**Who needs it**
- State plant-protection services, which treat smallholders' fields from the air where tractors can't go.
- They buy by tender and lend the machines to village crews, who must carry, fill and repair them on the spot.

**Product**
- A battery-powered spraying quadcopter for 10 L (10 kg) of liquid, with a hand-held radio.
- 2,000 a year.

**Flight**
- At most 25 kg at take-off, with full tank and battery.
- 12 minutes on one battery while the tank empties, at a mean draw of 2,600 W.
- Total thrust at least 1.8 times the loaded weight. The structure carries 150 N at each rotor.
- The pilot has a live view ahead.

**Spraying**
- At least 3.5 L/min in total, over a 3 m swath from 2 m height.
- A nozzle that catches the crop gives way by 30° at 10 N on its tip, and returns.
- Filled from a bucket: 90 mm clear opening.

**Size and ground**
- Ready to fly: within a 2.4 m circle, the width of a farm track.
- Packed, without tools: 0.85 x 0.85 x 0.7 m.
- Stands over 100 mm stubble. Survives a 2 g landing taken on one side.

**Must fit**
- The services' existing battery packs: 44.4 V, 16 Ah, 152 x 195 x 63 mm, 4.2 kg, with a 250 A anti-spark plug.

**Environment**
- 0 to 40 °C, dust, pesticide and fertiliser mist, and a daily rinse with clean water.

**Service**
- Battery changed without tools.
- A damaged arm replaced in the field with hand tools, leaving the other three in place.

## Design

**What the brief loads**

At 25 kg each rotor lifts 61 N in hover. The structure is sized for 150 N per rotor. A 2 g landing on one side puts the doubled weight on two legs. Liquid is 40% of the take-off mass and leaves in flight, so it must sit near the middle.

**Layout: four choices**

| Choice | Taken | Alternative | Why it loses |
|---|---|---|---|
| Rotor size | 838 mm on a 1,300 mm diagonal | 947 mm on 1,453 mm, which fills the 2.4 m circle | Ideal hover power falls 12%, but the lever from fold to rotor grows from 307 to 384 mm |
| Packing | Outer arms fold sideways, 135° | Arms fold down | The nozzle swings in to 118 mm from the centre, where the tank's bottom and the pump's hoses lie |
| Battery | On the tank, 36 mm behind centre | Behind the tank, 212 mm back | Dry, it shifts the balance 4.2 x 212 / 17.3 = 51 mm, against 9 mm |
| Nozzles | One under each motor | A cross boom | The boom would need folds of its own |

Neighbouring tips pass 1,300/√2 − 838 = 81 mm apart. The spray fans lie 460 mm ahead of and behind the centre; the skids end at 275 mm.

**Lift: direct drive**

| | Needed | Available |
|---|---|---|
| Loaded hover, 67 N at 2,780 rpm | 2.3 N m | 2.8 N m rated |
| Full thrust, 143 N at 4,070 rpm | 5 N m | 7.6 N m peak |

A 100 rpm/V outrunner does this without a gearbox. Full speed needs 40.7 V before losses. A nearly empty pack can't hold that, but by then the tank is nearly empty too.

The 12 mm shaft runs in two 12 x 24 x 6 mm bearings. A spacer between the inner rings lets the end screw clamp them without loading the balls. The controller sits in the pod under a finned deck, which keeps the three phase leads short.

Each blade pulls 2.4 kN at full speed. Its 12 x 8 mm bush seat sees 25 MPa. The pivot bolt is held on both sides of the blade, by the hub below and a plate above.

**Arms that fold but don't sag**

The tubes are 35 x 32 mm. At the outer root clamp, 150 N x 487 mm = 73 N m, over a section modulus of 1,268 mm³, gives 58 MPa. 6061-T6 yields near 275. The cross bolts lie level, on the neutral axis.

Two clamps, 45 mm apart, hold each arm between two plates. The outer one takes 150 x 532/45 = 1.8 kN, the inner one 1.6 kN.

The fold pin is vertical, 33 mm beside the tube's axis, so thrust doesn't try to open the fold. The joint carries 150 x 307 = 46 N m. If the pin takes it all, over 34 mm between bush centres, each bush sees 1.35 kN, or 15 MPa on its seat. I expect local peaks near 60 MPa in the nylon, still to be tested.

A sprung hook drops behind a catch on a 5° wedge. The wedge's slope, 0.09, is below nylon's friction, so it stays shut and draws the joint tight. A disc spring presses the thrust washers with 800 N. With friction of 0.25 on two faces at 6 mm, a folded arm is held with 2.4 N m.

**Liquid, from bucket to crop**

The filler stands on the tank's nose, 205 mm ahead of the centre, with a 104 mm bore. A hose and the camera overhang its rear 30 mm, the hose about 60 mm above it and the camera 110, so crews pour from the front. The outlet is at the lowest point. A 5 L/min pump feeds a flowmeter, three tees and four nozzles of 1 L/min at 3 bar. Under each fold the hose hangs in a bow that passes below the pin.

Each nozzle hangs on a tube joined by a silicone sleeve with 12 mm free. At 10 N on the tip, up to 1.67 N m bends it about 40°, taking a modulus of 3 MPa and a lever that shortens as the rod swings.

**Standing on stubble**

Four 18 x 15 mm legs lean 21° to two skids. The tank is clamped between them. At 27.3 kg, a 2 g landing on two legs gives 268 N each. In the legs, the weakest section is the rear ones' upper M5 hole, where the battery plug or the flowmeter is clamped: 268 x sin 21° x 452 mm over 178 mm³ = 244 MPa, if the tank gives no support. The 2.28 mm lower plate then takes 268 x 184 = 49 N m from each leg, and may yield first. To stay below 7075's 503 MPa, it needs 49,000 x 6/(2.28² x 503) = 112 mm of width at each leg, and a socket's flange is 44 mm wide. The plate must be stiffened round the leg sockets; by how much, with the tank's share counted, has to be worked out, and it adds mass.

**Materials and processes at 2,000 a year**

| Pieces | Material | Process, and what it asks |
|---|---|---|
| Frame plates | 7075-T6, 2.28 mm | Laser cut; everything in one flat outline |
| Arm tubes, legs, skids | 6061-T6 | Sawn, drilled in jigs |
| Root clamps (32,000 a year), pods, hubs, leg sockets | A380 | Die cast with draft; close bores and threads cut afterwards |
| Hinge halves, blades, walls, pod covers | PA6-GF30 | Injection moulded; bush seats reamed |
| Canopy | ASA | Injection moulded, 2.5 mm wall |
| Tank | HDPE, 3 mm | Rotationally moulded; shims of 0 to 4 mm take up its spread in width |
| Battery plate | 5052-H32 | Laser cut and bent |
| Rotor shaft | Stainless 420 | Turned, hardened, ground |
| Seals; nozzle sleeve | EPDM and foam; silicone | Die cut; cut from tube |

Carbon plates and tubes would save about 0.8 kg by estimate. Our shop can't make them, so these parts are aluminium.

Bought: stators, magnets, controllers, bearings, bushes, pump, flowmeter, nozzles, hoses, flight electronics, camera, radio, phone and fasteners.

**Current, signals and the compass**

Loaded hover draws about 70 A, full thrust about 220 A. Two 16 mm² leads run from the battery plug on a rear leg to a distribution board between the plates. I leave out a fuse in the motors' feed, since a blown one would drop the craft. A short is left to the pack's protection board, which the brief doesn't mention; the services must confirm that their packs have one.

The arm leads lie coiled in the inner tube with 100 mm of slack, of which the fold takes 61. The compass sits 109 mm ahead of centre, midway between the front arms' leads, whose sideways fields cancel there.

**Building it, and changing an arm**

Pods, arms, tank and canopy are built separately. The lower plate gets sockets, board and clamps, then walls and upper plate. The arms slide into open clamps. Legs, tank, rods, hoses, electronics, canopy and propellers follow.

To change an arm: battery out, since its plug is the only isolator, canopy off, the flight controller's bridge unscrewed and lifted aside, plugs and hose pulled, clocking screw out, four clamp nuts slackened. The battery comes out to the rear: undo two straps, pull the plug, lift 8 mm over the lip. There are 14 mm above it, up to the ends of the clamp bolts.

**Check against the brief**

| Target | Verdict |
|---|---|
| 25 kg at take-off | **Missed**: about 27.3 kg by estimate; 25 kg allows 7.7 L |
| 10 L | To be tested by filling |
| 12 min at 2,600 W | To be tested; 520 Wh of the pack's 710 |
| Thrust 1.8 times weight | To be tested; 572/268 N = 2.1 on a fresh pack |
| 150 N per rotor | To be tested; hinge and plates decide, not the tubes |
| View ahead | To be tested; nose camera and video link, seen on a phone in the radio's holder. One comes with each radio, since without it the pilot has no view, and raises the price |
| 3.5 L/min, 3 m swath | To be tested; nozzles pass 4 L/min at 3 bar. The pump is rated from 36 V, or 3 V a cell, below which the pack mustn't be drawn; a low pack doesn't hold the 44 V that others need |
| Nozzle gives way | To be tested; about 40° |
| 90 mm filler | Met: 104 mm |
| 2.4 m circle | Met: 2.14 m |
| Packed size | Met: 0.75 x 0.70 x 0.60 m, over the folded blades, of 0.85 x 0.85 x 0.7 m; the latches open by thumb |
| 100 mm stubble | Met: 125 mm under the crossbar's bolts |
| 2 g on one side | **Missed** by the sum if the tank gives no support: 244 MPa in the rear legs, near yield, and the lower plate may yield first. To be tested once stiffened |
| Existing battery, no tools | Met for size and change: 196 mm between the lips for 195, and 14 mm above for a lift of 8. Not shown for the plug: the model has a QS12, and the brief names no type |
| Arm changed alone | Met, with hand tools |
| Carried by crews | To be tested; 17.3 kg dry, 13.1 kg without the battery |
| Heat, mist, rinsing | To be tested |

The mass is the main weakness; carbon would recover only part of the excess. So the buyer has to choose: 7.7 L a flight at 25 kg, up to a fill mark on the tank, or 10 L at 27.3 kg? The mass that stiffens the lower plate still comes off the 7.7 L, or on top of the 27.3 kg. About 6° of heading error is expected in a loaded hover. That stays open: the flight controller must correct it by the current drawn, or the compass must move further from the leads. As with any quadcopter, losing one rotor loses the craft.

**Open points, not yet in the model below**

- Before release: the lower plate at the legs, and the buyer's choice on mass, with the fill mark if it is 7.7 L; the cure for the heading error; the services' answer on their packs' plug and protection board.

design.py (build123d, millimetres) builds the pieces and their assembly, and ends with product, the parts list, where each made piece names the folder of its shop programs. Its other words: bodies: what moves as one, the first standing still; joins: how the copies of a body hold; joints: a tree, each at 0 in the pose drawn; stops: copies that meet at the end of a range; springs: their two ends; cables: drawn only; order: each copy with the way it comes from, and how far; show: about six seconds of the product at work; beside: lies by the product; carries: the load of its use; yearly: how many are made in a year; spec: the ratings, loads, sizes and flows of such a product; drives: what moves each axis; tools: tool points with their payload; balances: it walks, flies, swims or balances. Part 1 of 4:

FILE: design.py
"""Agricultural spraying quadcopter, 10 L class, with its radio. The nose points to -y."""

import math
from collections import namedtuple
from functools import cache

from build123d import *


# ---------------------------------------------------------------- layout
WHEELBASE = 1300
POD_R = WHEELBASE / 2
ARM_Z = 517
ARM_ANGLES = (225, 315, 45, 135)  # arms 1 to 4: front left, front right, rear right, rear left
ROTOR_HANDS = (1, -1, 1, -1)  # 1 turns anticlockwise from above; diagonal pairs turn alike, for yaw
PROP_ANGLES = (-47, 40, -45, 45)  # where the propellers stand, from +x
QUARTERS = (0, 90, 180, 270)
SIDES = (-1, 1)
DRAFT = 0.6  # on mouldings
DIE_DRAFT = 1.5  # on die castings
CLEAR = {3: 3.4, 4: 4.5, 5: 5.5}  # clearance holes, ISO 273 medium
PITCH = {3: 0.5, 4: 0.7, 5: 0.8, 6: 1}
CROSS_HOLE = 4.1  # close on the M4 bolts that pin the tubes; their locknuts are only drawn snug

# ---------------------------------------------------------------- centre frame
PLATE_T = 2.28
FRAME_HALF = 22  # from the arm axes to each plate
FLOOR_Z = ARM_Z - FRAME_HALF  # top of the lower plate
UNDER_Z = FLOOR_Z - PLATE_T
DECK_Z = ARM_Z + FRAME_HALF + PLATE_T  # top of the upper plate
LOWER_PLATE = (158, 183, 14)  # to the sides, to the corner faces, corner radius
UPPER_PLATE = (149.5, 169.5, 8)
CLAMP_RADII = (118, 163)  # two split clamps on each arm
CLAMP_T, CLAMP_BOLT_Y, CLAMP_SPLIT = 11, 23, 0.8  # the bolts are drawn up to 1.5 N m, and the split stays open
CLAMP_POCKET = (15, 5, 8)  # cored from the back: place, diameter, depth
PIP_Y, PIP_D, PIP_H = 8, 3, 1.8  # two pips and a screw fix each half to its plate
WALL_R, WALL_T, WALL_L = 143, 3, 180  # side walls
TAB_X, TAB_W, TAB_H = 45, 12, 2
SLOT_L, SLOT_W = 16, 3.3  # longer than the tabs, so that the floor drains
WALL_BOSS_D, WALL_BOSS_H, WALL_RIB = 8.5, 9, (1.8, 3)
CORNER_R, CORNER_DEPTH, ARCH_R, ARCH_FLARE = 170, 11, 30.5, 0.8
ARCH_SEAL, ARCH_SEAL_X, ARCH_SQUEEZE = (4, 6), 172.5, 1.2  # foam: width and depth
CORNER_ARCH_R = ARCH_R + ARCH_SQUEEZE - ARCH_SEAL[0]
COLLAR, COLLAR_RISE, COLLAR_SEAT = (48, 39.5, 26), 2.5, 10  # root diameter, mouth diameter and length; the root lies above the arm's axis
PORT_X, PORT_Y, PORT_D = 112, 14, 20  # ports with grommets in the floor: one for each main lead, and one for the pump's
WHIP_X, WHIP_HOLE, WHIP_L = 134, 6.5, 108  # two antennas on SMA bulkhead jacks, in line with the legs
LEAD_HOLE_R = 88  # the same for the signal leads, in the upper plate
HATCH = (62, 68, 6)  # in the upper plate: the motor plugs are reached and the board comes out through it
DECK_WINDOWS = [((0, 108), (104, 52)), ((-122, 0), (26, 92)), ((122, 0), (26, 92))]  # middles and sizes of lightening holes
CLAMP_WINDOW = (27, 46)  # the same, between an arm's two clamps
BRIDGE, BRIDGE_SCREWS = (56, 148, 1.52), [(x * 21, y * 68) for x in SIDES for y in SIDES]  # spans the hatch
CLINCH_HOLE = 4.22

# ---------------------------------------------------------------- canopy
SHELL = 2.5
SEAL_T, SEAL_W, SEAL_SQUEEZE = 2, 7, 0.4
RIM_Z = FLOOR_Z + SEAL_T - SEAL_SQUEEZE
CANOPY_HALF, CANOPY_DIAGONAL, CANOPY_CORNER = 155, 178, (22, 36)  # corner radius at the rim and on top
CANOPY_DRAFT = 2
SKIRT_H, CROWN_H = 53, 30
CROWN_IN = (46, 62, 50)  # how far the crown draws in at the sides, the ends and the corners
CROWN_END = 84  # the crown's quarter ellipse meets the flat top at this angle
NOSE_OUT, NOSE_HALF = 3, (70, 67)
CHANNEL_DEPTH, CHANNEL_R = 9, 400  # the saddle along the top
CANOPY_SCREW_X, CANOPY_SCREW_Z = 76, 504
CAMERA_Z, CAMERA, CAMERA_SCREW_X, LAMP_X, LAMP_D = 531, (110, 38, 28), 25, 37, 18
CAMERA_HUMP = (52, 3)  # width and height
CANOPY_LEAD_Z, CANOPY_LEAD_D = 544.5, 4.5  # leads of the camera and the tail lamp
BRACKET = (66, 14, 1.52)
TAIL_Z, TAIL_AF, TAIL_H, TAIL_WALL = 533, 32, 9, 1.8  # hexagonal tail lamp

# ---------------------------------------------------------------- distribution board
BOARD, BOARD_T, STANDOFF_H = (60, 66), 2, 10
BOARD_Z = FLOOR_Z + STANDOFF_H
BOARD_SCREWS = [(x * 20, y * 50) for x in SIDES for y in SIDES]
SOCKET_R = 48
XT90 = (21, 10.4, 15, 11, 5.5)  # AMASS XT90: length, width, height, pin pitch, hole
XT30 = (10.2, 5.2, 9, 5, 1.8)  # AMASS XT30
SMALL_SOCKETS = [(50, -11), (50, 11)]  # pump, power module
MAIN_TERMINALS, MAIN_LEAD_D = [(-44, -12), (-44, 12)], 9.5
TERMINAL = (16, 10, 9)  # M6 board terminal: across flats, height, and the hole for its spigot

# ---------------------------------------------------------------- arms and their hinges
TUBE_D, TUBE_BORE = 35, 32
INNER_L, OUTER_L = 216, 230
HINGE_R = 343
TUBE_STOP, STOP_T, STOP_BORE = 17, 2.5, 28  # a ring stops each tube, and its round lip keeps the leads off the sawn end
SOCKET_D, SOCKET_L, SOCKET_BORE, SOCKET_BOLT_X = 43, 60, 35.1, 50
INNER_START = HINGE_R - TUBE_STOP - INNER_L
OUTER_START = HINGE_R + TUBE_STOP
PIN_Y, FOLD = 33, 135
PIN_D, PIN_L, PIN_THREAD_L = 8, 60, 11  # ISO 7379 shoulder screw, tight in the ears
KNUCKLE_R, BARREL_R, KNUCKLE_Z, HINGE_BUSH = 11, 9.3, 22.7, (10, PIN_D + 0.02, 10)  # the outer half turns on two flanged bushes, ISO 4379 form F
BUSH_FLANGE, BUSH_RECESS = (12, 1), (12.3, 1.2)  # each flange lies in a recess of the knuckle, where the thrust washer shuts it in
THRUST_T, HINGE_RIB, BRACE_L, BRACE_Y = 1.6, 4.5, 42, 12.5
EAR_R, EAR_T, EAR_Z = 12, 6, KNUCKLE_Z + THRUST_T
EAR_TOP = EAR_Z + EAR_T
CHEEK_Y, CHEEK_CORE_Z, CORED_WALL = (9, 20.5), (12.8, 26.8), 3  # the box that ties each ear to the socket; it and the keel are cored from behind
DISC_SPRING = (14, 7.2, 0.8, 0.9)  # DIN 2093 A14, drawn up to 800 N: the thrust washers hold a folded arm with 2.4 N m
STOP_RIB_T, STOP_FACE, STOP_RIB_L = 4.5, [(6, 6.5), (24, 6.2)], 44  # the folded stop: its face's ends on the outer half, from the pin
CATCH_T, CATCH_W, CATCH_Z = 6, 22, 31
KEEL_L, KEEL_W, KEEL_BOTTOM = 25, 24, -34
LATCH_AT, LATCH_W, LATCH_PIN = (12, 27.5), 16, 4
LATCH_OPEN, LATCH_REST = 22, 8  # from its seat: up to the heel's stop, and down to the outer half's wall when the arm is folded
LUG_Y, LUG_T, LUG_R = 8.3, 3.7, 4.5
HOOK_R, HOOK_WEDGE = LATCH_AT[0] + CATCH_T, 5  # hook and catch meet on an eccentric arc: a self-locking wedge that draws the joint tight
HOOK_DROP = HOOK_R * math.sin(math.radians(HOOK_WEDGE))  # from the latch's pin down to that arc's centre
HOOK_TIP, HOOK_UNDER, HOOK_BEAM, HOOK_NOSE, HEEL_X = -2.5, 6, 5.5, 14, 22  # from the latch's pin
SPRING_X, SPRING_SEAT_Z, SPRING_TOP = 25, 20, 8.5
SPRING_D, SPRING_WIRE, SPRING_COILS, SPRING_FREE = 8.5, 1, 6, 21  # 17 N when latched: 11 N on the thumb's pad to start it, 21 N to open it
SPRING_L = LATCH_AT[1] + SPRING_TOP - SPRING_SEAT_Z
TIE_RADII, HOSE_Z = (255, 500), -22
BOW_RUN, BOW_DROP, BOW_ANGLE = 45, 25, 50  # from each tie into the hose's bow, which passes under the hinge bolt all through the fold
ARM_LEADS = [(4.5, -1), (3, 0), (4.5, 1)]  # diameter and side of plus, signal and minus
LEAD_R, LEAD_SPREAD, COIL_X, COIL_TURNS = 11, 60, (120, 212), 2.5  # they lie coiled in the inner tube: 100 mm of slack, of which the fold takes 61
BRAID_D, BRAID_X, BRAID_Z = 11, (230, 420), -8  # a stiff braided sleeve takes them across the hinge, and pushes them back as the arm opens
ARM_BUSH = (5, 34, 1.5)  # seals the inner tube's mouth: length, and its flange's diameter and thickness

# ---------------------------------------------------------------- motor pods: z from the arm axis, the tube toward -x
POD_D, POD_WALL, POD_RIM_Z, POD_DECK = 89, 3, -16, (5, 8)
GATE_PAD = (14, 4)  # a flat on the rim where the gate is cut off
SLEEVE_D, SLEEVE_X, SLEEVE_SLIT = 42, (-102, -46), 3.175
POD_TUBE_X = OUTER_START + OUTER_L - POD_R
POD_BOLT_X = -85  # this cross bolt only sets the motor upright
PINCH_X, PINCH_Z, PINCH_LUG = (-93, -77), -23.5, (28, 5.5, -28)  # the clamp's two screws; its lugs' length, thickness and lower face
PINCH_HALF = 8  # from the slit to each lug's outside
NECK_Z, NECK_WAY = (-15, 7), (26, 14, -4)  # the cable way: width, height, middle
BUSH_X, BUSH_SQUEEZE = (-49, -43), 0.15  # the rubber bush that seals it
BUSH_PITCH = 6.5
BEARING = (12, 24, 6)  # 6901
BEARING_Z, BEARING_BORE = (4, 24), BEARING[1] + 0.02  # G7: the upper outer ring is bonded against its lip, and the lower one slides on the wave spring
WAVE_SPRING = (23.7, 19.5, 0.3, 1.5)  # outside, bore, strip and fitted height; from 2.8 free it preloads both bearings with 60 N
CIRCLIP_Z = BEARING_Z[0] - WAVE_SPRING[3]
POST_D, POST_BASE_D, POST_Z, LIP_BORE = 30, 35, (-1, 33), 21
CIRCLIP_T, GROOVE_D, GROOVE_W = 1.2, 25.2, 1.3  # DIN 472, 24 x 1.2
COVER_SCREW_R, COVER_BOSS_D, COVER_SCREW_ANGLES = 37.5, 8, (45, 135, 225, 315)
PHASE_R, PHASE_ANGLES, PHASE_HOLE, PHASE_SLEEVE = 27, (-20, 0, 20), 6.5, (6.8, 4.5, 4)
PHASE_PLUG, PHASE_PLUG_X, PHASE_PITCH = (10, 25, 8), 2, 8  # under the controller, where the open pod lets a hand reach it
CONTROLLER_R, CONTROLLER_Z, CONTROLLER_SCREW_ANGLES, CONTROLLER_BOSS_D = 32, (-6, -4.4), (42, 222), 7.5
FIN, FIN_R, FIN_ANGLES = (1.8, 2.5), (19, 42), range(40, 321, 20)  # on the deck, over the controller's transistors
STATOR_D, STATOR_Z, STATOR_H, SLOTS, POLES, AIR_GAP = 81, 14, 20, 36, 42, 0.4
YOKE_BORE, YOKE_Z = 86, (12, 38)
BELL_TOP, BELL_BOSS_Z, BELL_SPIGOT_Z, BELL_RIBS = 44, 37, 35, 12
BELL_VENT_R, BELL_SPOKE = (26, 38), 5  # air comes in between the ribs, which fling it through the winding and out under the yoke
TIGHT, BOND_PLAY = 0.03, 0.06  # the stator is bonded, since a press would close the bearings' bore
SHAFT_HEAD, SHAFT_HEAD_CHAMFER, SHAFT_THREAD = (15, 2.5), 0.4, 11
END_WASHER = (15, 5.3, 2)  # DIN 7349 M5: thick, because it spans the lower bearing's bore under the end screw
HUB_PCD, HUB_RING_D, HUB_BOSS_D = 24, 22, 9
HUB_SCREWS = [(HUB_PCD / 2 * math.cos(math.radians(a + 45)), HUB_PCD / 2 * math.sin(math.radians(a + 45))) for a in QUARTERS]
PIVOT_X, WING_Z, WING_W, WING_SWELL = 30, (55.5, 60), 28, (26, 20)
PIVOT_L, PIVOT_HOLE = 16, PIN_D + 0.1  # ISO 7379 shoulder screw: the blade's bush and both shear planes lie on the plain shoulder
ROOT_T, ROOT_W, ROOT_L, BLADE_WASHER_D, BLADE_WASHER_T = 5.5, 32, 20, 20, 0.5
EYE_T = 8  # the boss round the bush: a blade pulls 2.4 kN at full speed, 25 MPa on the bush's seat and 19 beside it
BLADE_BUSH = (12, HINGE_BUSH[1], EYE_T)
BLADE_Z = WING_Z[1] + BLADE_WASHER_T + EYE_T / 2
HUB_TOP, HUB_PLATE_T = WING_Z[1] + EYE_T + 2 * BLADE_WASHER_T, 3.04
PROP_D, BLADE_EDGE, BLADE_RISE = 838, 1, 8  # the blades curve up toward their tips
BLADE_L = PROP_D / 2 - PIVOT_X
BLADE_ROWS = [  # span from the pivot, leading edge, trailing edge, thickness, thickness at the edges, pitch angle
    (ROOT_L, ROOT_W / 2, -ROOT_W / 2, ROOT_T, ROOT_T, 0),
    (45, 16, -21, 5.2, 3.4, 9),
    (70, 18, -39, 5, 1.4, 18),
    (95, 20, -46, 4.8, BLADE_EDGE, 19),
    (150, 20, -41, 4.4, BLADE_EDGE, 15),
    (220, 18, -32, 3.8, BLADE_EDGE, 11),
    (300, 14, -21, 3, BLADE_EDGE, 8),
    (365, 10, -11, 2.2, BLADE_EDGE, 6),
    (BLADE_L, 5, -5, 1.6, BLADE_EDGE, 6),
]
BLADE_STATIONS = 32
GASKET_T, GASKET_SQUEEZE, GASKET_BORE = 1, 0.2, 80
COVER_Z = POD_RIM_Z - GASKET_T + GASKET_SQUEEZE
COVER_LOW, DISH_R = -24, (33.5, 30.5)
LENS_AT, LENS_D, LENS_FLANGE = (-20, 13), 7, (9.5, 1.5)

# ---------------------------------------------------------------- drop rods and nozzles
ADAPTER_D, ADAPTER_T, ADAPTER_SCREW_R, ADAPTER_SCREW_ANGLES, PILOT_D = 36, 3, 13.5, (60, 180, 300), 2.4
ROD_D, ROD_BORE, ROD_Z, SPIGOT_END = 16, 13, (-165, -64), -52
ROOT_D, ROOT_BORE, ROOT_Z = 21.5, 15.5, (-89, -31)
ROOT_CLAMP, ROOT_CLAMP_Z = (20.8, 0.6, 7), (-85, -45)  # bore, band and width
ROD_SCREW_Z, VALVE_Z, NOZZLE_TIP_Z = -157, -184, -225
INLET_X, INLET_Z = -14, (-169, -155)  # the nozzle's hose elbow
REDUCER_AT, REDUCER_L = (-60, 0, -53), 36

# ---------------------------------------------------------------- landing gear: distances run up the leg from the skid
GEAR_D, GEAR_BORE, FITTING_D, FITTING_BORE = 18, 15, 25, 18.1
FOAM_D, FOAM_BORE, FOAM_Y = 27, 17, (102, 272)
SKID_X, SKID_Z, SKID_L = 318, FOAM_D / 2, 544
LEG_Y, LEG_LEAN = 68, 21
LEAN = math.radians(LEG_LEAN)
LEG_TOP = (UNDER_Z - SKID_Z) / math.cos(LEAN)
LEG_TOP_X = SKID_X - LEG_TOP * math.sin(LEAN)
LEG_ENDS = (9.5, 508)
TEE_L, TEE_H, TEE_BOLT, PAD_D, PAD_H = 64, 52, 36, 9, 13
SKID_PIN = (4, 26)
BAR_D, BAR_BORE, BAR_AT, BAR_GAP = 16, 13, 138, 16.5
BAR_X = SKID_X - BAR_AT * math.sin(LEAN)
BAR_Z = SKID_Z + BAR_AT * math.cos(LEAN)
BAR_TEE_L, BRANCH_D, BRANCH_L, BRANCH_BOLT, BRANCH_OPEN = 52, 22.5, 46, 38, 7  # the branch is open underneath
SADDLE_AT, PLUG_AT, SADDLE_L, SADDLE_H, SADDLE_BOSS_D, SADDLE_SPLIT = 360, 452, 36, 14, 13, 1
LEG_SOCKET_L, LEG_SOCKET_BOLT = 40, 24
FLANGE, FLANGE_SHIFT = (32, 44, 6), -3
FLANGE_SCREWS = [(x, y * 16.5) for x in (-14, 3) for y in SIDES]

# ---------------------------------------------------------------- tank: z from its widest line
TANK_Z, TANK_WALL, TANK_ROUND, TANK_BLEND = 322, 3, 14, 4
TANK_TOP, SHOULDER_TOP, TANK_BOTTOM, SUMP = 76, 70, -98, -105
INSERT_D, INSERT_L, INSERT_FLANGE = 12, 12, (18, 4)  # blind M5 inserts, spin-welded so that they can't leak
SHIM_T = 2  # between saddle and insert; packed to fit from 0 to 4, since the tank's width strays by 1 %
INSERT_OFF = SADDLE_H + SHIM_T + INSERT_FLANGE[1]  # from a leg's axis to the tank
TANK_HALF = SKID_X - (TANK_Z - SKID_Z) * math.tan(LEAN) - INSERT_OFF / math.cos(LEAN)
TRAY_Z = TANK_Z + TANK_TOP + INSERT_FLANGE[1]
TONGUE_Y, TONGUE_W, BEND_X, BEND_R, BEND_ANGLE = -82, 28, 140, 3, 55  # the battery plate's front bar, whose ends are bent down on the shoulders
TONGUE_L, TONGUE_HOLE, TRAY_CORNER = 33, 24, 8
TONGUE = Pos(BEND_X, TONGUE_Y, -BEND_R) * Rot(0, BEND_ANGLE, 0) * Pos(0, 0, BEND_R)  # where the right one begins, on its underside
TONGUE_SEAT = Plane(Pos(0, 0, TRAY_Z - TANK_Z) * TONGUE * Pos(TONGUE_HOLE, 0, -INSERT_FLANGE[1]))
TANK_FACETS = [  # a point on each facet of the right half, and its outward normal
    ((0, 0, SHOULDER_TOP), (0, 0, 1)),
    ((0, -50, SHOULDER_TOP), (0, 1, 4)),
    (tuple(TONGUE_SEAT.origin), tuple(TONGUE_SEAT.z_dir)),
    ((0, 0, TANK_BOTTOM), (0, 0, -1)),
    ((TANK_HALF, 0, 0), (math.cos(LEAN), 0, math.sin(LEAN))),
    ((TANK_HALF, 0, 0), (5, 0, -2)),
    ((159, 0, -53), (2, 0, -3)),
    ((0, -135, 0), (0, -1, 0)),
    ((128, -132, 0), (5, -6, 0)),
    ((0, -135, 44), (0, -1, 1)),
    ((0, -135, -78), (0, -1, -1)),
    ((0, 115, 0), (0, 1, 0)),
    ((142, 112, 0), (5, 7, 0)),
    ((0, 115, -82), (0, 1, -1)),
]
RIDGE_FACETS = [  # the battery's bed
    ((0, 0, TANK_TOP), (0, 0, 1)),
    ((0, 0, -20), (0, 0, -1)),
    ((76, 0, 0), (1, 0, 0)),
    ((0, -94, 0), (0, -1, 0)),
    ((0, 96, 0), (0, 1, 0)),
]
NOSE_TOP = 43
NOSE_FACETS = [
    ((0, 0, NOSE_TOP), (0, 0, 1)),
    ((0, 0, SUMP), (0, 0, -1)),
    ((75, 0, 0), (1, 0, 0)),
    ((0, -280, 0), (0, -1, 0)),
    ((30, -280, 0), (1, -1, 0)),
    ((0, -280, 0), (0, -4, -5)),
    ((0, -28, 0), (0, 1, 0)),
]
NECK_Y, NECK_D, NECK_WALL, NECK_PITCH = -205, 114, 5, 3
NECK_H, NECK_CHAMFER, NECK_THREAD_L = TANK_TOP - NOSE_TOP, 1.5, 28
MOUTH_D, SPIGOT_PLAY = 108, 0.2  # where the threaded neck is spin-welded on
OUTLET_Y, OUTLET_D, OUTLET_Z, OUTLET_HOLE, OUTLET_PITCH = -78, 60, SUMP - 14, 25, 3
CAP_BEAD, CAP_SKIRT, CAP_DISH, CAP_RELIEF = (2.2, 2.5), 2.5, 2, (NECK_D + 0.4, -6, -1)
CAP_H, CAP_WALL, CAP_RIBS, CAP_SEAL_T, CAP_SEAL_SQUEEZE, VENT_D = 28, 3, 24, 2, 0.4, 8
TRAY_SCREWS = [(x * 45, 70) for x in SIDES]
PUMP_Y, PUMP_SCREWS = 55, [(x * 31, y * 24) for x in SIDES for y in SIDES]
PUMP_Z = TANK_Z + TANK_BOTTOM - INSERT_FLANGE[1]
WINDOW_W, WINDOW_Y = 76, [(-69, 55), (85, 118)]  # lightening holes
LIP_W, LIP_H, LIP_PLAY = (56, 100), 14, 0.5  # the battery's front stop, and the rear one over which it is lifted
BATTERY_PAD, BATTERY_PAD_X = (20, 180, 5), 62
BATTERY, BATTERY_Y, STRAP_Y, STRAP = (152, 195, 63), 36, (-25, 100), (25, 1.2)
BATTERY_Z = TRAY_Z + PLATE_T + BATTERY_PAD[2]
HOSE_TEE, HOSE_TEE_REACH, HOSE_TEE_TILT = (86, 152, 480), 21, 12  # tees and reducers hang in their hoses
SIDE_TEE = (90, -40, 476)  # the rear arms are fed along the sides, so that no hose crosses the battery's way

# ---------------------------------------------------------------- radio, on the floor in front
RADIO_AT, RADIO = (3, -468, 0), (232, 126, 36)

# ---------------------------------------------------------------- modelling helpers
UP, DOWN = (0, 0, 1), (0, 0, -1)
STANDING = (Align.CENTER, Align.CENTER, Align.MIN)
HANGING = (Align.CENTER, Align.CENTER, Align.MAX)
Bore = namedtuple("Bore", "at way d depth kind", defaults=["drill"])  # kind: drill, ream, tap or blind tap


def slope(degrees):
    return math.tan(math.radians(degrees))


def polar(radius, degrees, z=0):
    return (radius * math.cos(math.radians(degrees)), radius * math.sin(math.radians(degrees)), z)


def toward(at, way):
    """The place whose z points along way."""
    return Location(Plane(origin=at, z_dir=way))


def outline(points, plane=Plane.XZ, radius=0):
    """A closed sketch through the points, with rounded corners if a radius is given."""
    with BuildSketch(plane) as sketch:
        Polygon(*points, align=None)
        if radius:
            fillet(sketch.vertices(), radius)
    return sketch.sketch


def octagon(half_x, half_y, diagonal, radius=0, z=0):
    """The body's plan: four sides, and four corner faces square to the arms."""
    reach = diagonal * math.sqrt(2)
    right = [(reach - half_y, -half_y), (half_x, half_x - reach), (half_x, reach - half_x), (reach - half_y, half_y)]
    return outline(right + [(-x, -y) for x, y in right], Plane.XY.offset(z), radius)


def post(at, way, d, length, draft=0, mode=Mode.ADD):
    """A round feature of the part being built, d across at its foot, narrowing by the draft."""
    with Locations(toward(at, way)):
        if draft:
            Cone(d / 2, d / 2 - length * slope(draft), length, align=STANDING, mode=mode)
        else:
            Cylinder(d / 2, length, align=STANDING, mode=mode)


def bores(holes):
    """Machined holes of the part being built. A blind thread has three pitches of tap drill, and its point, beyond it."""
    for hole in holes:
        post(hole.at, hole.way, hole.d, hole.depth, mode=Mode.SUBTRACT)
        if hole.kind == "blind tap":
            core, depth = hole.d - PITCH[hole.d], hole.depth + 3 * PITCH[hole.d]
            post(hole.at, hole.way, core, depth, mode=Mode.SUBTRACT)
            with Locations(toward(Vector(hole.at) + Vector(hole.way) * depth, hole.way)):
                Cone(core / 2, 0, 0.3 * core, align=STANDING, mode=Mode.SUBTRACT)


def cored(cores):
    """Sockets of the part being built, as the mould's pins leave them."""
    for core in cores:
        post(core.at, core.way, core.d, core.depth, DRAFT, Mode.SUBTRACT)


def across(at, way, outer, d=CROSS_HOLE):
    """A hole right through something round that is outer across."""
    return Bore(tuple(Vector(at) - Vector(way) * outer / 2), way, d, outer)


def tube(outer, bore, length, holes=()):
    """A length of tube along z, with its cross holes."""
    with BuildPart() as part:
        with BuildSketch():
            Circle(outer / 2)
            Circle(bore / 2, mode=Mode.SUBTRACT)
        extrude(amount=length)
        bores(holes)
    return part.part


def blended(rows, count):
    """Rows at even steps of their first value, on curves that pass through the given ones without overshooting."""
    steps = [b[0] - a[0] for a, b in zip(rows, rows[1:])]
    rates = [[(v - u) / h for u, v in zip(a, b)] for a, b, h in zip(rows, rows[1:], steps)]
    slopes = [[1] + [0] * (len(rows[0]) - 1), *([2 * p * q / (p + q) if p * q > 0 else 0 for p, q in zip(a, b)] for a, b in zip(rates, rates[1:])), rates[-1]]
    found = []
    for i in range(count):
        s = rows[0][0] + i * sum(steps) / (count - 1)
        k = max(j for j in range(len(steps)) if rows[j][0] <= s)
        t, h = (s - rows[k][0]) / steps[k], steps[k]
        found.append([(1 + 2 * t) * (1 - t) ** 2 * a + t * (1 - t) ** 2 * h * p + t * t * (3 - 2 * t) * b + t * t * (t - 1) * h * q for a, b, p, q in zip(rows[k], rows[k + 1], slopes[k], slopes[k + 1])])
    return found


# ================================================================ centre frame
def on_arms(radius, side=0):
    """Plan points that lie alike on all four arms."""
    return [tuple(Vector(radius, side).rotate(Axis.Z, angle))[:2] for angle in ARM_ANGLES]


CLAMP_BOLTS = [point for radius in CLAMP_RADII for side in SIDES for point in on_arms(radius, side * CLAMP_BOLT_Y)]
LEGS = [(-1, -1), (1, -1), (1, 1), (-1, 1)]  # the sides in x and y of legs 1 to 4
LEG_SCREWS = [(sx * (LEG_TOP_X + x), sy * LEG_Y + y) for sx, sy in LEGS for x, y in FLANGE_SCREWS]
TAB_SLOTS = [Rot(0, 0, angle) * Pos(side * TAB_X, WALL_R + WALL_T / 2) for angle in QUARTERS for side in SIDES]
CLAMP_SCREWS = [point for radius in CLAMP_RADII for point in on_arms(radius)]
PIP_HOLES = [point for radius in CLAMP_RADII for side in SIDES for point in on_arms(radius, side * PIP_Y)]
PORTS = [*((-PORT_X, side * PORT_Y) for side in SIDES), (PORT_X, 0)]
WHIP_HOLES = [(side * WHIP_X, 0) for side in SIDES]
LEAD_HOLES = on_arms(LEAD_HOLE_R)


def make_lower_plate():
    half, diagonal, radius = LOWER_PLATE
    with BuildPart() as part:
        extrude(octagon(half, half, diagonal, radius), PLATE_T)
        with BuildSketch():
            with Locations(*CLAMP_BOLTS, *CLAMP_SCREWS, *LEG_SCREWS):
                Circle(CLEAR[4] / 2)
            with Locations(*PIP_HOLES):
                Circle(PIP_D / 2 + 0.1)
            with Locations(*WHIP_HOLES):
                Circle(WHIP_HOLE / 2)
            with Locations(*BOARD_SCREWS):
                Circle(CLEAR[3] / 2)
            with Locations(*PORTS):
                Circle(PORT_D / 2)
            with Locations(*TAB_SLOTS):
                SlotOverall(SLOT_L, SLOT_W)
        extrude(amount=PLATE_T, mode=Mode.SUBTRACT)
    return part.part


def make_upper_plate():
    half, diagonal, radius = UPPER_PLATE
    with BuildPart() as part:
        extrude(octagon(half, half, diagonal, radius), PLATE_T)
        with BuildSketch():
            with Locations(*CLAMP_BOLTS, *CLAMP_SCREWS):
                Circle(CLEAR[4] / 2)
            with Locations(*PIP_HOLES):
                Circle(PIP_D / 2 + 0.1)
            for at, size in DECK_WINDOWS:
                with Locations(at):
                    RectangleRounded(*size, 10)
            with PolarLocations(sum(CLAMP_RADII) / 2, len(ARM_ANGLES), ARM_ANGLES[0]):
                RectangleRounded(*CLAMP_WINDOW, 10)
            with Locations(*LEAD_HOLES):
                Circle(PORT_D / 2)
            with Locations(*TAB_SLOTS):
                SlotOverall(SLOT_L, SLOT_W)
            with Locations(*BRIDGE_SCREWS):
                Circle(CLINCH_HOLE / 2)
            add(octagon(HATCH[0], *HATCH))
        extrude(amount=PLATE_T, mode=Mode.SUBTRACT)
    return part.part


def make_controller_bridge():
    with BuildPart() as part:
        with BuildSketch():
            RectangleRounded(*BRIDGE[:2], 5)
            with Locations(*BRIDGE_SCREWS):
                Circle(CLEAR[3] / 2, mode=Mode.SUBTRACT)
        extrude(amount=BRIDGE[2])
    return part.part


def root_clamp_casting():
    """Half of a split clamp; the tube runs along x, and the back lies against a plate."""
    height = FRAME_HALF - CLAMP_SPLIT / 2
    with BuildPart() as part:
        with BuildSketch(Plane.XY.offset(FRAME_HALF)):
            RectangleRounded(CLAMP_T, 2 * CLAMP_BOLT_Y + CLAMP_T, 3.5)
        extrude(amount=height, dir=DOWN, taper=DIE_DRAFT)
        for side in SIDES:
            post((0, side * CLAMP_BOLT_Y, FRAME_HALF), DOWN, CLEAR[4] + 2 * height * slope(DIE_DRAFT), height, DIE_DRAFT, Mode.SUBTRACT)
            post((0, side * CLAMP_POCKET[0], FRAME_HALF), DOWN, *CLAMP_POCKET[1:], 2 * DIE_DRAFT, Mode.SUBTRACT)
            post((0, side * PIP_Y, FRAME_HALF), UP, PIP_D, PIP_H, 2 * DIE_DRAFT)
        Cylinder(TUBE_D / 2, 2 * CLAMP_T, rotation=(0, 90, 0), mode=Mode.SUBTRACT)
    return part.part


CLAMP_THREADS = [Bore((0, 0, FRAME_HALF), DOWN, 4, FRAME_HALF - TUBE_D / 2 + 0.5, "tap")]


def make_root_clamp():
    with BuildPart() as part:
        add(root_clamp_casting())
        bores(CLAMP_THREADS)
    return part.part


def make_side_wall():
    """Lies along x and faces +y. Its tabs stand in both plates, and its bosses take the canopy's inserts."""
    face = Plane.XZ.reverse()
    with BuildPart() as part:
        with BuildSketch(face):
            Rectangle(WALL_L, 2 * FRAME_HALF)
            with GridLocations(2 * TAB_X, 0, 2, 1):
                Rectangle(TAB_W, 2 * (FRAME_HALF + TAB_H))
            chamfer(vertices().filter_by(lambda v: abs(v.Y) > FRAME_HALF + 1), TAB_H / 2)
        extrude(amount=WALL_T, taper=2 * DRAFT)
        with BuildSketch(face.offset(WALL_T)):
            with GridLocations(TAB_X * 2 / 3, 0, 5, 1):
                Rectangle(WALL_RIB[0], 2 * (FRAME_HALF - WALL_T))
        extrude(amount=WALL_RIB[1], taper=2 * DRAFT)
        for side in SIDES:
            at = (side * CANOPY_SCREW_X, 0, CANOPY_SCREW_Z - ARM_Z)
            post(at, (0, 1, 0), WALL_BOSS_D, WALL_BOSS_H, 2 * DRAFT)
            post(at, (0, 1, 0), 4, WALL_BOSS_H, mode=Mode.SUBTRACT)  # for an M3 heat-set insert
    return part.part


def arch(radius, low, plane):
    """The opening round an arm: a half circle on legs that flare down to low."""
    with BuildSketch(plane) as sketch:
        with BuildLine():
            ThreePointArc((radius, 0), (0, radius), (-radius, 0))
            Polyline((-radius, 0), (-radius - ARCH_FLARE, low), (radius + ARCH_FLARE, low), (radius, 0))
        make_face()
    return sketch.sketch


def corner_body(wall=0):
    """The corner wall's dish as one solid, or the room inside it."""
    depth = CORNER_DEPTH - wall
    lean = depth * slope(2 * DRAFT)
    with BuildPart() as part:
        loft([arch(CORNER_ARCH_R - wall - inset, wall + inset - FRAME_HALF, Plane.YZ.offset(x)) for x, inset in ((0, 0), (depth, lean))], ruled=True)
    return part.part


def collar_ring(x, d, rise=0):
    with BuildSketch(Plane.YZ.offset(x)) as sketch:
        with Locations((0, rise)):
            Circle(d / 2)
    return sketch.sketch


def make_corner_wall():
    """Closes the canopy's arch round an arm, which runs along x, and flares down to its tube."""
    root, mouth, length = COLLAR
    with BuildPart() as part:
        add(corner_body())
        add(corner_body(SHELL), mode=Mode.SUBTRACT)
        loft([collar_ring(CORNER_DEPTH, root, COLLAR_RISE), collar_ring(CORNER_DEPTH + length, mouth)])
        loft([collar_ring(CORNER_DEPTH - SHELL, root - 2 * SHELL, COLLAR_RISE), collar_ring(CORNER_DEPTH + length - COLLAR_SEAT, SOCKET_BORE + 1)], mode=Mode.SUBTRACT)
        post((CORNER_DEPTH + length, 0, 0), (-1, 0, 0), SOCKET_BORE, COLLAR_SEAT + 1, -1, Mode.SUBTRACT)
    return part.part


# ================================================================ canopy: z from its rim
def canopy_inset(z):
    """How far the skirt has leant in at a height over the floor."""
    return (z - RIM_Z) * slope(CANOPY_DRAFT)


def crown(wall):
    """The crown's quarter ellipse as (share of its draw-in, z, lean of the draft), inside a wall."""
    angles = [math.radians(CROWN_END * k / 8) for k in range(9)]
    heights = [SKIRT_H + (CROWN_H - wall) * math.sin(a) / math.sin(angles[-1]) for a in angles]
    return [(1 - math.cos(a), z, z * slope(CANOPY_DRAFT)) for a, z in zip(angles, heights)]


def canopy_section(share, z, lean, wall):
    side, end, corner = (wall + lean + share * (draw - wall) for draw in CROWN_IN)
    radius = CANOPY_CORNER[0] + share * (CANOPY_CORNER[1] - CANOPY_CORNER[0]) - wall
    return octagon(CANOPY_HALF - side, CANOPY_HALF - end, CANOPY_DIAGONAL - corner, radius, z)


@cache
def canopy_body(wall=0):
    """The canopy as one solid, or the room inside its wall."""
    rows = crown(wall)
    nose = [(wall + lean + share * (CROWN_IN[1] - wall) - CANOPY_HALF - NOSE_OUT, z) for share, z, lean in rows]
    foot, top = (wall - CANOPY_HALF - NOSE_OUT, 0), SKIRT_H + CROWN_H
    with BuildPart() as nose_panel:
        with BuildSketch(Plane.YZ):
            with BuildLine():
                Spline(*nose, tangents=[Vector(nose[0]) - Vector(foot), Vector(nose[-1]) - Vector(nose[-2])])
                Polyline(nose[-1], (0, top - wall), (0, 0), foot, nose[0])
            make_face()
        extrude(amount=CANOPY_HALF, both=True)
        low, high = (half - wall for half in NOSE_HALF)
        extrude(outline([(-low, 0), (low, 0), (high, top - 1 - wall), (-high, top - 1 - wall)]), 2 * CANOPY_HALF, mode=Mode.INTERSECT)
    with BuildPart() as part:
        loft([canopy_section(0, 0, 0, wall), canopy_section(*rows[0], wall)], ruled=True)
        loft([canopy_section(*row, wall) for row in rows])
        add(nose_panel.part)
        with BuildSketch(Plane.XZ):
            with Locations((0, top - CHANNEL_DEPTH + CHANNEL_R)):
                Circle(CHANNEL_R + wall)
        extrude(amount=2 * CANOPY_HALF, both=True, mode=Mode.SUBTRACT)
    return part.part


def arch_plane(angle):
    return Plane(origin=polar(CORNER_R - CORNER_DEPTH, angle, ARM_Z - RIM_Z), x_dir=polar(1, angle + 90), z_dir=polar(1, angle))


def canopy_moulding():
    with BuildPart() as part:
        add(canopy_body())
        add(canopy_body(SHELL), mode=Mode.SUBTRACT)
        for angle in ARM_ANGLES:
            extrude(arch(ARCH_R, -FRAME_HALF, arch_plane(angle)), 3 * CORNER_DEPTH, mode=Mode.SUBTRACT)
    return part.part


def skirt_hole(angle, x, z, d, out=0):
    """A level hole through the skirt on the side that lies at angle from the rear."""
    at = Vector(x, CANOPY_HALF + out - canopy_inset(z) + 0.5, z - RIM_Z).rotate(Axis.Z, angle)
    return Bore(tuple(at), polar(1, angle - 90), d, SHELL + 1.5)


CANOPY_HOLES = [
    *(skirt_hole(angle, side * CANOPY_SCREW_X, CANOPY_SCREW_Z, CLEAR[3]) for angle in QUARTERS for side in SIDES),
    *(skirt_hole(180, side * CAMERA_SCREW_X, CAMERA_Z, CLEAR[3], NOSE_OUT) for side in SIDES),
    skirt_hole(180, 0, CANOPY_LEAD_Z, CANOPY_LEAD_D, NOSE_OUT),
    skirt_hole(0, 0, CANOPY_LEAD_Z, CANOPY_LEAD_D),
]


def make_canopy():
    with BuildPart() as part:
        add(canopy_moulding())
        bores(CANOPY_HOLES)
    return part.part


def make_canopy_seal():
    """Lies under the rim on the rear side, from one arch's seal to the next."""
    half, diagonal, radius = LOWER_PLATE
    apex = (CORNER_ARCH_R + ARCH_SEAL[0] + ARCH_FLARE) * math.sqrt(2)
    with BuildPart() as part:
        with BuildSketch():
            add(octagon(half, half, diagonal, radius))
            add(octagon(half - SEAL_W, half - SEAL_W, CANOPY_DIAGONAL - 2 * SHELL, CANOPY_CORNER[0]), mode=Mode.SUBTRACT)
            Polygon((0, apex), (half, apex + half), (-half, apex + half), align=None, mode=Mode.INTERSECT)
        extrude(amount=SEAL_T)
    return part.part


def make_arch_seal():
    """Between a corner wall and the canopy's arch; y is up."""
    width, depth = ARCH_SEAL
    with BuildPart() as part:
        extrude(arch(CORNER_ARCH_R + width, -FRAME_HALF, Plane.XY), depth, dir=UP)
        extrude(arch(CORNER_ARCH_R - 0.2, -FRAME_HALF, Plane.XY), depth, dir=UP, mode=Mode.SUBTRACT)
    return part.part


def make_camera_bracket():
    """Spreads the camera's two screws over the inside of the nose."""
    with BuildPart() as part:
        with BuildSketch():
            RectangleRounded(*BRACKET[:2], 3)
            with GridLocations(2 * CAMERA_SCREW_X, 0, 2, 1):
                Circle(CLEAR[3] / 2, mode=Mode.SUBTRACT)
        extrude(amount=BRACKET[2])
    return part.part


def tail_lens_body(wall=0):
    with BuildPart() as part:
        with BuildSketch():
            RegularPolygon(TAIL_AF / 2 - wall, 6, major_radius=False)
        extrude(amount=TAIL_H - wall, taper=3)
        fillet(part.edges().filter_by(lambda edge: edge.center().Z > 1), 3 - wall)
    return part.part


def make_tail_lens():
    with BuildPart() as part:
        add(tail_lens_body())
        add(tail_lens_body(TAIL_WALL), mode=Mode.SUBTRACT)
    return part.part


MOTOR_SOCKETS = [Rot(0, 0, angle) * Pos(SOCKET_R, 0) * Rot(0, 0, 90) for angle in ARM_ANGLES]
AUXILIARY_SOCKETS = [Pos(*at) * Rot(0, 0, 90) for at in SMALL_SOCKETS]


def make_distribution_board():
    with BuildPart() as part:
        extrude(octagon(BOARD[0], BOARD[0], BOARD[1]), BOARD_T)
        with BuildSketch():
            with Locations(*BOARD_SCREWS):
                Circle(3.2 / 2)
            with Locations(*MAIN_TERMINALS):
                Circle(TERMINAL[2] / 2)
            for places, plug in ((MOTOR_SOCKETS, XT90), (AUXILIARY_SOCKETS, XT30)):
                with Locations(*places), GridLocations(plug[3], 0, 2, 1):
                    Circle(plug[4] / 2)
        extrude(amount=BOARD_T, mode=Mode.SUBTRACT)
    return part.part


# ================================================================ arms: tubes along z, hinge halves from the joint face along x
INNER_TUBE_HOLES = [
    Bore((TUBE_D / 2, 0, CLAMP_RADII[0] - INNER_START), (-1, 0, 0), CROSS_HOLE, 3),  # for the screw that clocks the arm, at the end that carries no moment
    across((0, 0, HINGE_R - SOCKET_BOLT_X - INNER_START), (0, 1, 0), TUBE_D),
]
OUTER_TUBE_HOLES = [across((0, 0, radius - OUTER_START), (0, 1, 0), TUBE_D) for radius in (HINGE_R + SOCKET_BOLT_X, POD_R + POD_BOLT_X)]


def make_inner_tube():
    return tube(TUBE_D, TUBE_BORE, INNER_L, INNER_TUBE_HOLES)


def make_outer_tube():
    return tube(TUBE_D, TUBE_BORE, OUTER_L, OUTER_TUBE_HOLES)


ARM_BUSH_HOLES = [Bore(polar(LEAD_R, 90 + side * LEAD_SPREAD, -ARM_BUSH[2]), UP, d, ARM_BUSH[0] + ARM_BUSH[2]) for d, side in ARM_LEADS]


def make_arm_bush():
    """Along z from the tube's end, with y up. It grips the three leads, and keeps what comes in at the hinge out of the body."""
    length, flange, thick = ARM_BUSH
    with BuildPart() as part:
        post((0, 0, -thick), UP, flange, thick, DIE_DRAFT)
        post((0, 0, 0), UP, TUBE_BORE + 4 * BUSH_SQUEEZE, length, DIE_DRAFT)
        bores(ARM_BUSH_HOLES)
    return part.part


def drafted_slab(low, high, reach):
    """The section of a plate that lies along x, thickest on the joint face."""
    lean = reach * slope(DRAFT)
    return [(-reach, low + lean), (0, low), (reach, low + lean), (reach, high - lean), (0, high), (-reach, high - lean)]


def hinge_braces(way, radius, top, inside):
    """Two plates round the pin, out to top and in to y = inside, that run back to a socket along way."""
    toe = Vector(BRACE_L, BRACE_Y - PIN_Y)
    touch = polar(radius, math.degrees(math.atan2(toe.Y, toe.X) + math.acos(radius / toe.length)))
    with BuildPart() as part:
        with BuildSketch(Plane.XY.offset(top)):
            with Locations((0, PIN_Y)):
                Circle(radius)
            add(outline([(0, inside), (way * BRACE_L, inside + BRACE_L * slope(DRAFT)), (way * BRACE_L, BRACE_Y), (way * touch[0], PIN_Y + touch[1]), (0, PIN_Y)], Plane.XY))
        extrude(amount=-HINGE_RIB)
        extrude(outline(drafted_slab(top - HINGE_RIB, top, SOCKET_L)), SOCKET_L, both=True, mode=Mode.INTERSECT)
        mirror(about=Plane.XY)
    return part.part


def hinge_ears():
    """The inner half's ears, each with the cored cheek that ties it down to the socket."""
    near, far = CHEEK_Y
    with BuildPart() as part:
        with BuildSketch(Plane.XY.offset(EAR_Z)):
            with Locations((0, PIN_Y)):
                Circle(EAR_R)
            add(outline([(0, far - 1), (-EAR_R - 6, far - 1), (-EAR_R, PIN_Y), (0, PIN_Y)], Plane.XY))
        extrude(amount=EAR_T)
        extrude(outline(drafted_slab(EAR_Z, EAR_TOP, SOCKET_L)), SOCKET_L, both=True, mode=Mode.INTERSECT)
        extrude(outline([(near, 1), (far, 1), (far, EAR_TOP + 1), (near, EAR_TOP + 1)], Plane.YZ), BRACE_L, dir=(-1, 0, 0), taper=DRAFT)
        extrude(outline(drafted_slab(0, EAR_TOP, SOCKET_L)), SOCKET_L, both=True, mode=Mode.INTERSECT)
        mirror(about=Plane.XY)
        add(hinge_braces(-1, EAR_R, EAR_TOP, near + 1))
    return part.part


def stop_slab():
    return extrude(outline(drafted_slab(-STOP_RIB_T / 2, STOP_RIB_T / 2, SOCKET_L)), SOCKET_L, both=True, mode=Mode.PRIVATE)


STOP_ENDS = {way: [Vector(0, PIN_Y) + Vector(end).rotate(Axis.Z, turn) for end in STOP_FACE] for way, turn in ((1, 0), (-1, FOLD))}


def stop_rib(way):
    """Level with the arm's axis, clear of the barrel on the inner half. When the arm is folded, the ribs of both halves meet face to face."""
    side = SOCKET_D / 2
    with BuildPart() as part:
        points = [(0, side - 2), (0, PIN_Y), *((end.X, end.Y) for end in STOP_ENDS[way]), (way * STOP_RIB_L, side - 2)]
        extrude(outline(points, Plane.XY), STOP_RIB_T, both=True)
        add(stop_slab(), mode=Mode.INTERSECT)
        if way < 0:
            post((0, PIN_Y, -STOP_RIB_T), UP, 2 * BARREL_R + 1, 2 * STOP_RIB_T, mode=Mode.SUBTRACT)
    return part.part


def hinge_socket(way):
    """The socket's outside, in the part being built."""
    post((0, 0, 0), (way, 0, 0), SOCKET_D, SOCKET_L, DRAFT)


def hinge_cores(way):
    """The socket's two cored ends, with the tube's stop between them. The seat keeps stock for boring; mouth and lip are round for the leads."""
    mouth, seat, lip, front = SOCKET_BORE / 2 + 0.2, SOCKET_BORE / 2 - 0.15, STOP_BORE / 2, TUBE_STOP - STOP_T
    with BuildSketch(Plane.XY) as section:
        points = [
            (-1, 0), (-1, mouth + 1.5), (0, mouth + 1.5), (0, mouth), (front, mouth - front * slope(DRAFT)), (front, lip), (TUBE_STOP, lip),
            (TUBE_STOP, seat - (SOCKET_L - TUBE_STOP) * slope(DRAFT)), (SOCKET_L, seat), (SOCKET_L, 0),
        ]
        add(outline([(way * x, y) for x, y in points], Plane.XY))
        fillet(section.vertices().filter_by(lambda v: abs(v.Y - lip) < 0.01 or (v.center() - Vector(0, mouth)).length < 0.01), 1.2)
    revolve(section.sketch, Axis.X, mode=Mode.SUBTRACT)


def tube_seat(mouth, way, depth):
    """The bored seat of an arm tube with its lead-in, in the part being built."""
    post((mouth, 0, 0), (way, 0, 0), SOCKET_BORE, depth, mode=Mode.SUBTRACT)
    post((mouth, 0, 0), (way, 0, 0), SOCKET_BORE + 1, 0.5, 45, Mode.SUBTRACT)


def hinge_catch():
    """Stands on the inner half's joint face. Its back is the arc on which the hook wedges."""
    x, z = LATCH_AT
    half, foot = CATCH_W / 2, SOCKET_BORE / 2 - 3
    with BuildPart() as part:
        extrude(outline([(-half - 2, foot), (half + 2, foot), (half, CATCH_Z), (-half, CATCH_Z)], Plane.YZ, 2), CATCH_T + 1, dir=(-1, 0, 0), taper=DRAFT)
        post((x, -CATCH_W, z - HOOK_DROP), (0, 1, 0), 2 * HOOK_R, 2 * CATCH_W, mode=Mode.INTERSECT)
    return part.part


def hinge_inner_moulding():
    half, (near, far), wall = KEEL_W / 2, CHEEK_Y, CORED_WALL
    with BuildPart() as part:
        add(hinge_ears())
        extrude(outline([(-half, -wall), (half, -wall), (half, KEEL_BOTTOM), (-half, KEEL_BOTTOM)], Plane.YZ, 3), KEEL_L, dir=(-1, 0, 0), taper=DRAFT)
        with BuildSketch(Plane.YZ.offset(-KEEL_L)):
            with Locations((0, KEEL_BOTTOM / 2)):
                RectangleRounded(KEEL_W - 2 * wall, -KEEL_BOTTOM - 2 * wall, 1.5)
        extrude(amount=KEEL_L, taper=DRAFT, mode=Mode.SUBTRACT)
        with BuildSketch(Plane.YZ.offset(-BRACE_L)):
            with Locations(((near + far) / 2, 0)), GridLocations(0, sum(CHEEK_CORE_Z), 1, 2):
                RectangleRounded(far - near - 2 * wall, CHEEK_CORE_Z[1] - CHEEK_CORE_Z[0], 1)
        extrude(amount=BRACE_L - wall, taper=DRAFT, mode=Mode.SUBTRACT)
        hinge_socket(-1)
        add(stop_rib(-1))
        add(hinge_catch())
        hinge_cores(-1)
    return part.part


KNUCKLE_CORES = [Bore((0, PIN_Y, side * KNUCKLE_Z), (0, 0, -side), HINGE_BUSH[0] - 0.4, KNUCKLE_Z) for side in SIDES]
KNUCKLE_RECESSES = [Bore(core.at, core.way, *BUSH_RECESS) for core in KNUCKLE_CORES]
REST_Z = LATCH_AT[1] + HOOK_UNDER / math.cos(math.radians(LATCH_REST)) - LATCH_AT[0] * slope(LATCH_REST)

def hinge_outer_moulding():
    x, z = LATCH_AT
    foot = SOCKET_BORE / 2 - 3
    with BuildPart() as lugs:
        with BuildSketch(Plane.XZ):
            Polygon((0, foot), (2 * x + 2 * LUG_R, foot), (2 * x + 2 * LUG_R, z - 2 * LUG_R), (x + LUG_R, z + LUG_R), (0, z + LUG_R + 0.5), align=None)
            fillet(vertices().sort_by(Axis.Y)[-2], LUG_R)
        extrude(amount=SOCKET_D, both=True)
        extrude(outline(drafted_slab(LUG_Y, LUG_Y + LUG_T, SOCKET_L), Plane.XY), SOCKET_D, mode=Mode.INTERSECT)
        mirror(about=Plane.XZ)
    with BuildPart() as part:
        hinge_socket(1)
        post((0, PIN_Y, -KNUCKLE_Z), UP, 2 * BARREL_R, 2 * KNUCKLE_Z)
        add(hinge_braces(1, KNUCKLE_R, KNUCKLE_Z, LUG_Y + 0.2))
        extrude(outline([(BRACE_Y, 1 - KNUCKLE_Z), (PIN_Y, 1 - KNUCKLE_Z), (PIN_Y, KNUCKLE_Z - 1), (BRACE_Y, KNUCKLE_Z - 1)], Plane.YZ), HINGE_RIB - 1, dir=(1, 0, 0), taper=DRAFT)
        add(lugs.part)
        wall = LUG_Y + LUG_T / 2
        extrude(outline([(-wall, foot), (wall, foot), (wall, REST_Z), (-wall, REST_Z)], Plane.YZ), HINGE_RIB, dir=(1, 0, 0), taper=DRAFT)  # the catch butts on it, and the free latch rests on it
        add(stop_rib(1))
        hinge_cores(1)
        cored(KNUCKLE_CORES + KNUCKLE_RECESSES)
    return part.part


HINGE_INNER_HOLES = [Bore((0, PIN_Y, EAR_TOP), DOWN, PIN_D - TIGHT, 2 * EAR_TOP, "ream"), across((-SOCKET_BOLT_X, 0, 0), (0, 1, 0), SOCKET_D)]
HINGE_OUTER_HOLES = [
    Bore((0, PIN_Y, KNUCKLE_Z), DOWN, HINGE_BUSH[0] - TIGHT, 2 * KNUCKLE_Z, "ream"),
    across((SOCKET_BOLT_X, 0, 0), (0, 1, 0), SOCKET_D),
    across((LATCH_AT[0], 0, LATCH_AT[1]), (0, 1, 0), 2 * (LUG_Y + LUG_T), LATCH_PIN),
]
SPRING_POCKET_D = SPRING_D + 0.5


def make_hinge_inner():
    with BuildPart() as part:
        add(hinge_inner_moulding())
        tube_seat(-SOCKET_L, 1, SOCKET_L - TUBE_STOP)
        bores(HINGE_INNER_HOLES)
    return part.part


def make_hinge_outer():
    with BuildPart() as part:
        add(hinge_outer_moulding())
        tube_seat(SOCKET_L, -1, SOCKET_L - TUBE_STOP)
        bores(HINGE_OUTER_HOLES)
        post((SPRING_X, 0, SPRING_SEAT_Z), UP, SPRING_POCKET_D, 3, mode=Mode.SUBTRACT)
    return part.part


def make_latch():
    """About its pin. The nose's ramp rides over the catch as the arm opens, the hook wedges behind it, and the heel stops the thumb's stroke."""
    peg, stroke, top = SPRING_X - LATCH_AT[0], math.radians(LATCH_OPEN), HOOK_UNDER + HOOK_BEAM
    socket = SOCKET_D / 2 - (LATCH_AT[0] + HEEL_X) * slope(DRAFT) - LATCH_AT[1]
    heel = (socket + HEEL_X * math.sin(stroke)) / math.cos(stroke) - 0.1
    tip, root = ((-math.sqrt(HOOK_R ** 2 - (z + HOOK_DROP) ** 2), z) for z in (HOOK_TIP, HOOK_UNDER))
    nose = -HOOK_R - HOOK_NOSE
    with BuildPart() as part:
        with BuildSketch(Plane.XZ) as side_view:
            with BuildLine():
                ThreePointArc(root, (-HOOK_R, -HOOK_DROP), tip)
                Polyline(
                    tip, (tip[0] - 2, HOOK_TIP), (nose + 2, top - 2.5), (nose, top - 1.5), (nose, top + 1.5), (nose + 4, top + 1.5), (nose + 8, top), (4, top), (peg - 5, SPRING_TOP + 4),
                    (HEEL_X, SPRING_TOP + 4), (HEEL_X, heel), (HEEL_X - 2.5, heel), (peg + 5.5, SPRING_TOP), (peg - 5.5, SPRING_TOP), (3, 2), (-3, 2), (-5, HOOK_UNDER), root,
                )
            make_face()
            fillet(side_view.vertices(), 0.5)
        extrude(amount=LATCH_W / 2, both=True, taper=DRAFT)
        for side in SIDES:
            post((0, 0, 0), (0, side, 0), 2 * LUG_R, LATCH_W / 2, DRAFT)
        post((peg, 0, SPRING_TOP + 1), DOWN, SPRING_D - 2 * SPRING_WIRE - 1, 4, 6)
        bores([across((0, 0, 0), (0, 1, 0), LATCH_W, LATCH_PIN + 0.1), *(across((x, 0, z), (0, 1, 0), LATCH_W, 3) for x, z in ((-HOOK_R - 4.5, top - 4.5), (0, top - 4)))])  # the small ones core it
    return part.part


def make_latch_spring():
    return tube(SPRING_D, SPRING_D - 2 * SPRING_WIRE, SPRING_L)


# ================================================================ motor pods
BORE_TOP = BEARING_Z[1] + BEARING[2]
COVER_SCREWS = [polar(COVER_SCREW_R, angle)[:2] for angle in COVER_SCREW_ANGLES]
PHASE_HOLES = [polar(PHASE_R, angle)[:2] for angle in PHASE_ANGLES]
CONTROLLER_SCREWS = [polar(PHASE_R, angle)[:2] for angle in CONTROLLER_SCREW_ANGLES]


def pod_room():
    """The controller's room under the deck, without the bosses that stand in it."""
    inner = POD_D / 2 - POD_WALL
    with BuildPart() as part:
        post((0, 0, POD_RIM_Z), UP, 2 * inner - 1, POD_DECK[0] - POD_RIM_Z, 2)
        fillet(part.edges().sort_by(Axis.Z)[-1], 1.5)
    return part.part


def pod_way():
    """What the slide cores: the sleeve, with stock for boring, and the cable way into the room."""
    width, height, middle = NECK_WAY
    with BuildPart() as part:
        post((SLEEVE_X[0], 0, 0), (1, 0, 0), SOCKET_BORE - 0.6, POD_TUBE_X - SLEEVE_X[0], 1)
        post((POD_TUBE_X, 0, 0), (1, 0, 0), TUBE_BORE, SLEEVE_X[1] - POD_WALL - POD_TUBE_X, 2)
        with BuildSketch(Plane.YZ.offset(POD_TUBE_X)):
            with Locations((0, middle)):
                RectangleRounded(width, height, 6)
        extrude(amount=-POD_TUBE_X - POD_D / 2 + 10, taper=DIE_DRAFT)
    return part.part


def pod_housing_casting():
    rim, (under, deck), (low, high) = POD_D / 2, POD_DECK, POST_Z
    lean = slope(DIE_DRAFT)
    with BuildPart() as part:
        revolve(outline([(0, POD_RIM_Z), (rim + POD_RIM_Z * lean, POD_RIM_Z), (rim, 0), (rim - deck * lean, deck - 1), (rim - 1.2, deck), (0, deck)]))
        with BuildSketch():
            with Locations((rim - 1, 0)):
                Rectangle(2, GATE_PAD[0])
        extrude(amount=GATE_PAD[1], dir=DOWN, taper=0.6)
        post((SLEEVE_X[0], 0, 0), (1, 0, 0), SLEEVE_D, SLEEVE_X[1] - SLEEVE_X[0])
        post((SLEEVE_X[1], 0, 0), (1, 0, 0), SLEEVE_D, 0.8, 86)
        with BuildPart(mode=Mode.PRIVATE) as neck:
            post((SLEEVE_X[1], 0, 0), (1, 0, 0), SLEEVE_D - 6, POD_WALL + 6)
            with Locations((SLEEVE_X[1], 0, NECK_Z[0])):
                Box(SLEEVE_D, SLEEVE_D, NECK_Z[1] - NECK_Z[0] - 0.5, align=STANDING, mode=Mode.INTERSECT)
        add(neck.part)
        length, thick, bottom = PINCH_LUG
        with BuildSketch(Plane.XY.offset(bottom)):
            with Locations((sum(PINCH_X) / 2, 0)), GridLocations(0, 2 * PINCH_HALF - thick, 1, 2):
                RectangleRounded(length, thick, 1.5)
        extrude(amount=-bottom - SOCKET_BORE / 2, taper=-1)
        with BuildSketch(Plane.XY.offset(deck)):
            with Locations(*(Pos(polar(sum(FIN_R) / 2, angle)) * Rot(0, 0, angle) for angle in FIN_ANGLES)):
                Rectangle(FIN_R[1] - FIN_R[0], FIN[0])
        extrude(amount=FIN[1], taper=5)
        add(pod_room(), mode=Mode.SUBTRACT)
        with BuildSketch(Plane.XY.offset(under)):
            with PolarLocations(COVER_SCREW_R, len(COVER_SCREWS), COVER_SCREW_ANGLES[0]):
                Circle((COVER_BOSS_D + 1) / 2)
                Rectangle(COVER_BOSS_D / 2 + 0.6, COVER_BOSS_D + 1, align=(Align.MIN, Align.CENTER))
        extrude(amount=under - POD_RIM_Z, dir=DOWN, taper=DIE_DRAFT)
        for x, y in CONTROLLER_SCREWS:
            post((x, y, under), DOWN, CONTROLLER_BOSS_D, under - CONTROLLER_Z[1], DIE_DRAFT)
        base, seat = POST_BASE_D / 2, POST_D / 2 + 0.3
        revolve(outline([(0, low), (base - 1, low), (base, under), (base + 1, deck), (base, deck + 1), (base - 0.3, STATOR_Z), (seat + 0.5, STATOR_Z), (seat, high), (0, high)]))
        post((0, 0, low), UP, BEARING[1] - 0.6, BORE_TOP - low - 0.3, DIE_DRAFT, Mode.SUBTRACT)
        post((0, 0, BORE_TOP - 1), UP, LIP_BORE + 0.2, high - BORE_TOP + 1, 3, Mode.SUBTRACT)
        add(pod_way(), mode=Mode.SUBTRACT)
    return part.part


COVER_THREADS = [Bore((x, y, POD_RIM_Z), UP, 3, 7, "blind tap") for x, y in COVER_SCREWS]
CONTROLLER_THREADS = [Bore((x, y, CONTROLLER_Z[1]), UP, 3, 6, "blind tap") for x, y in CONTROLLER_SCREWS]
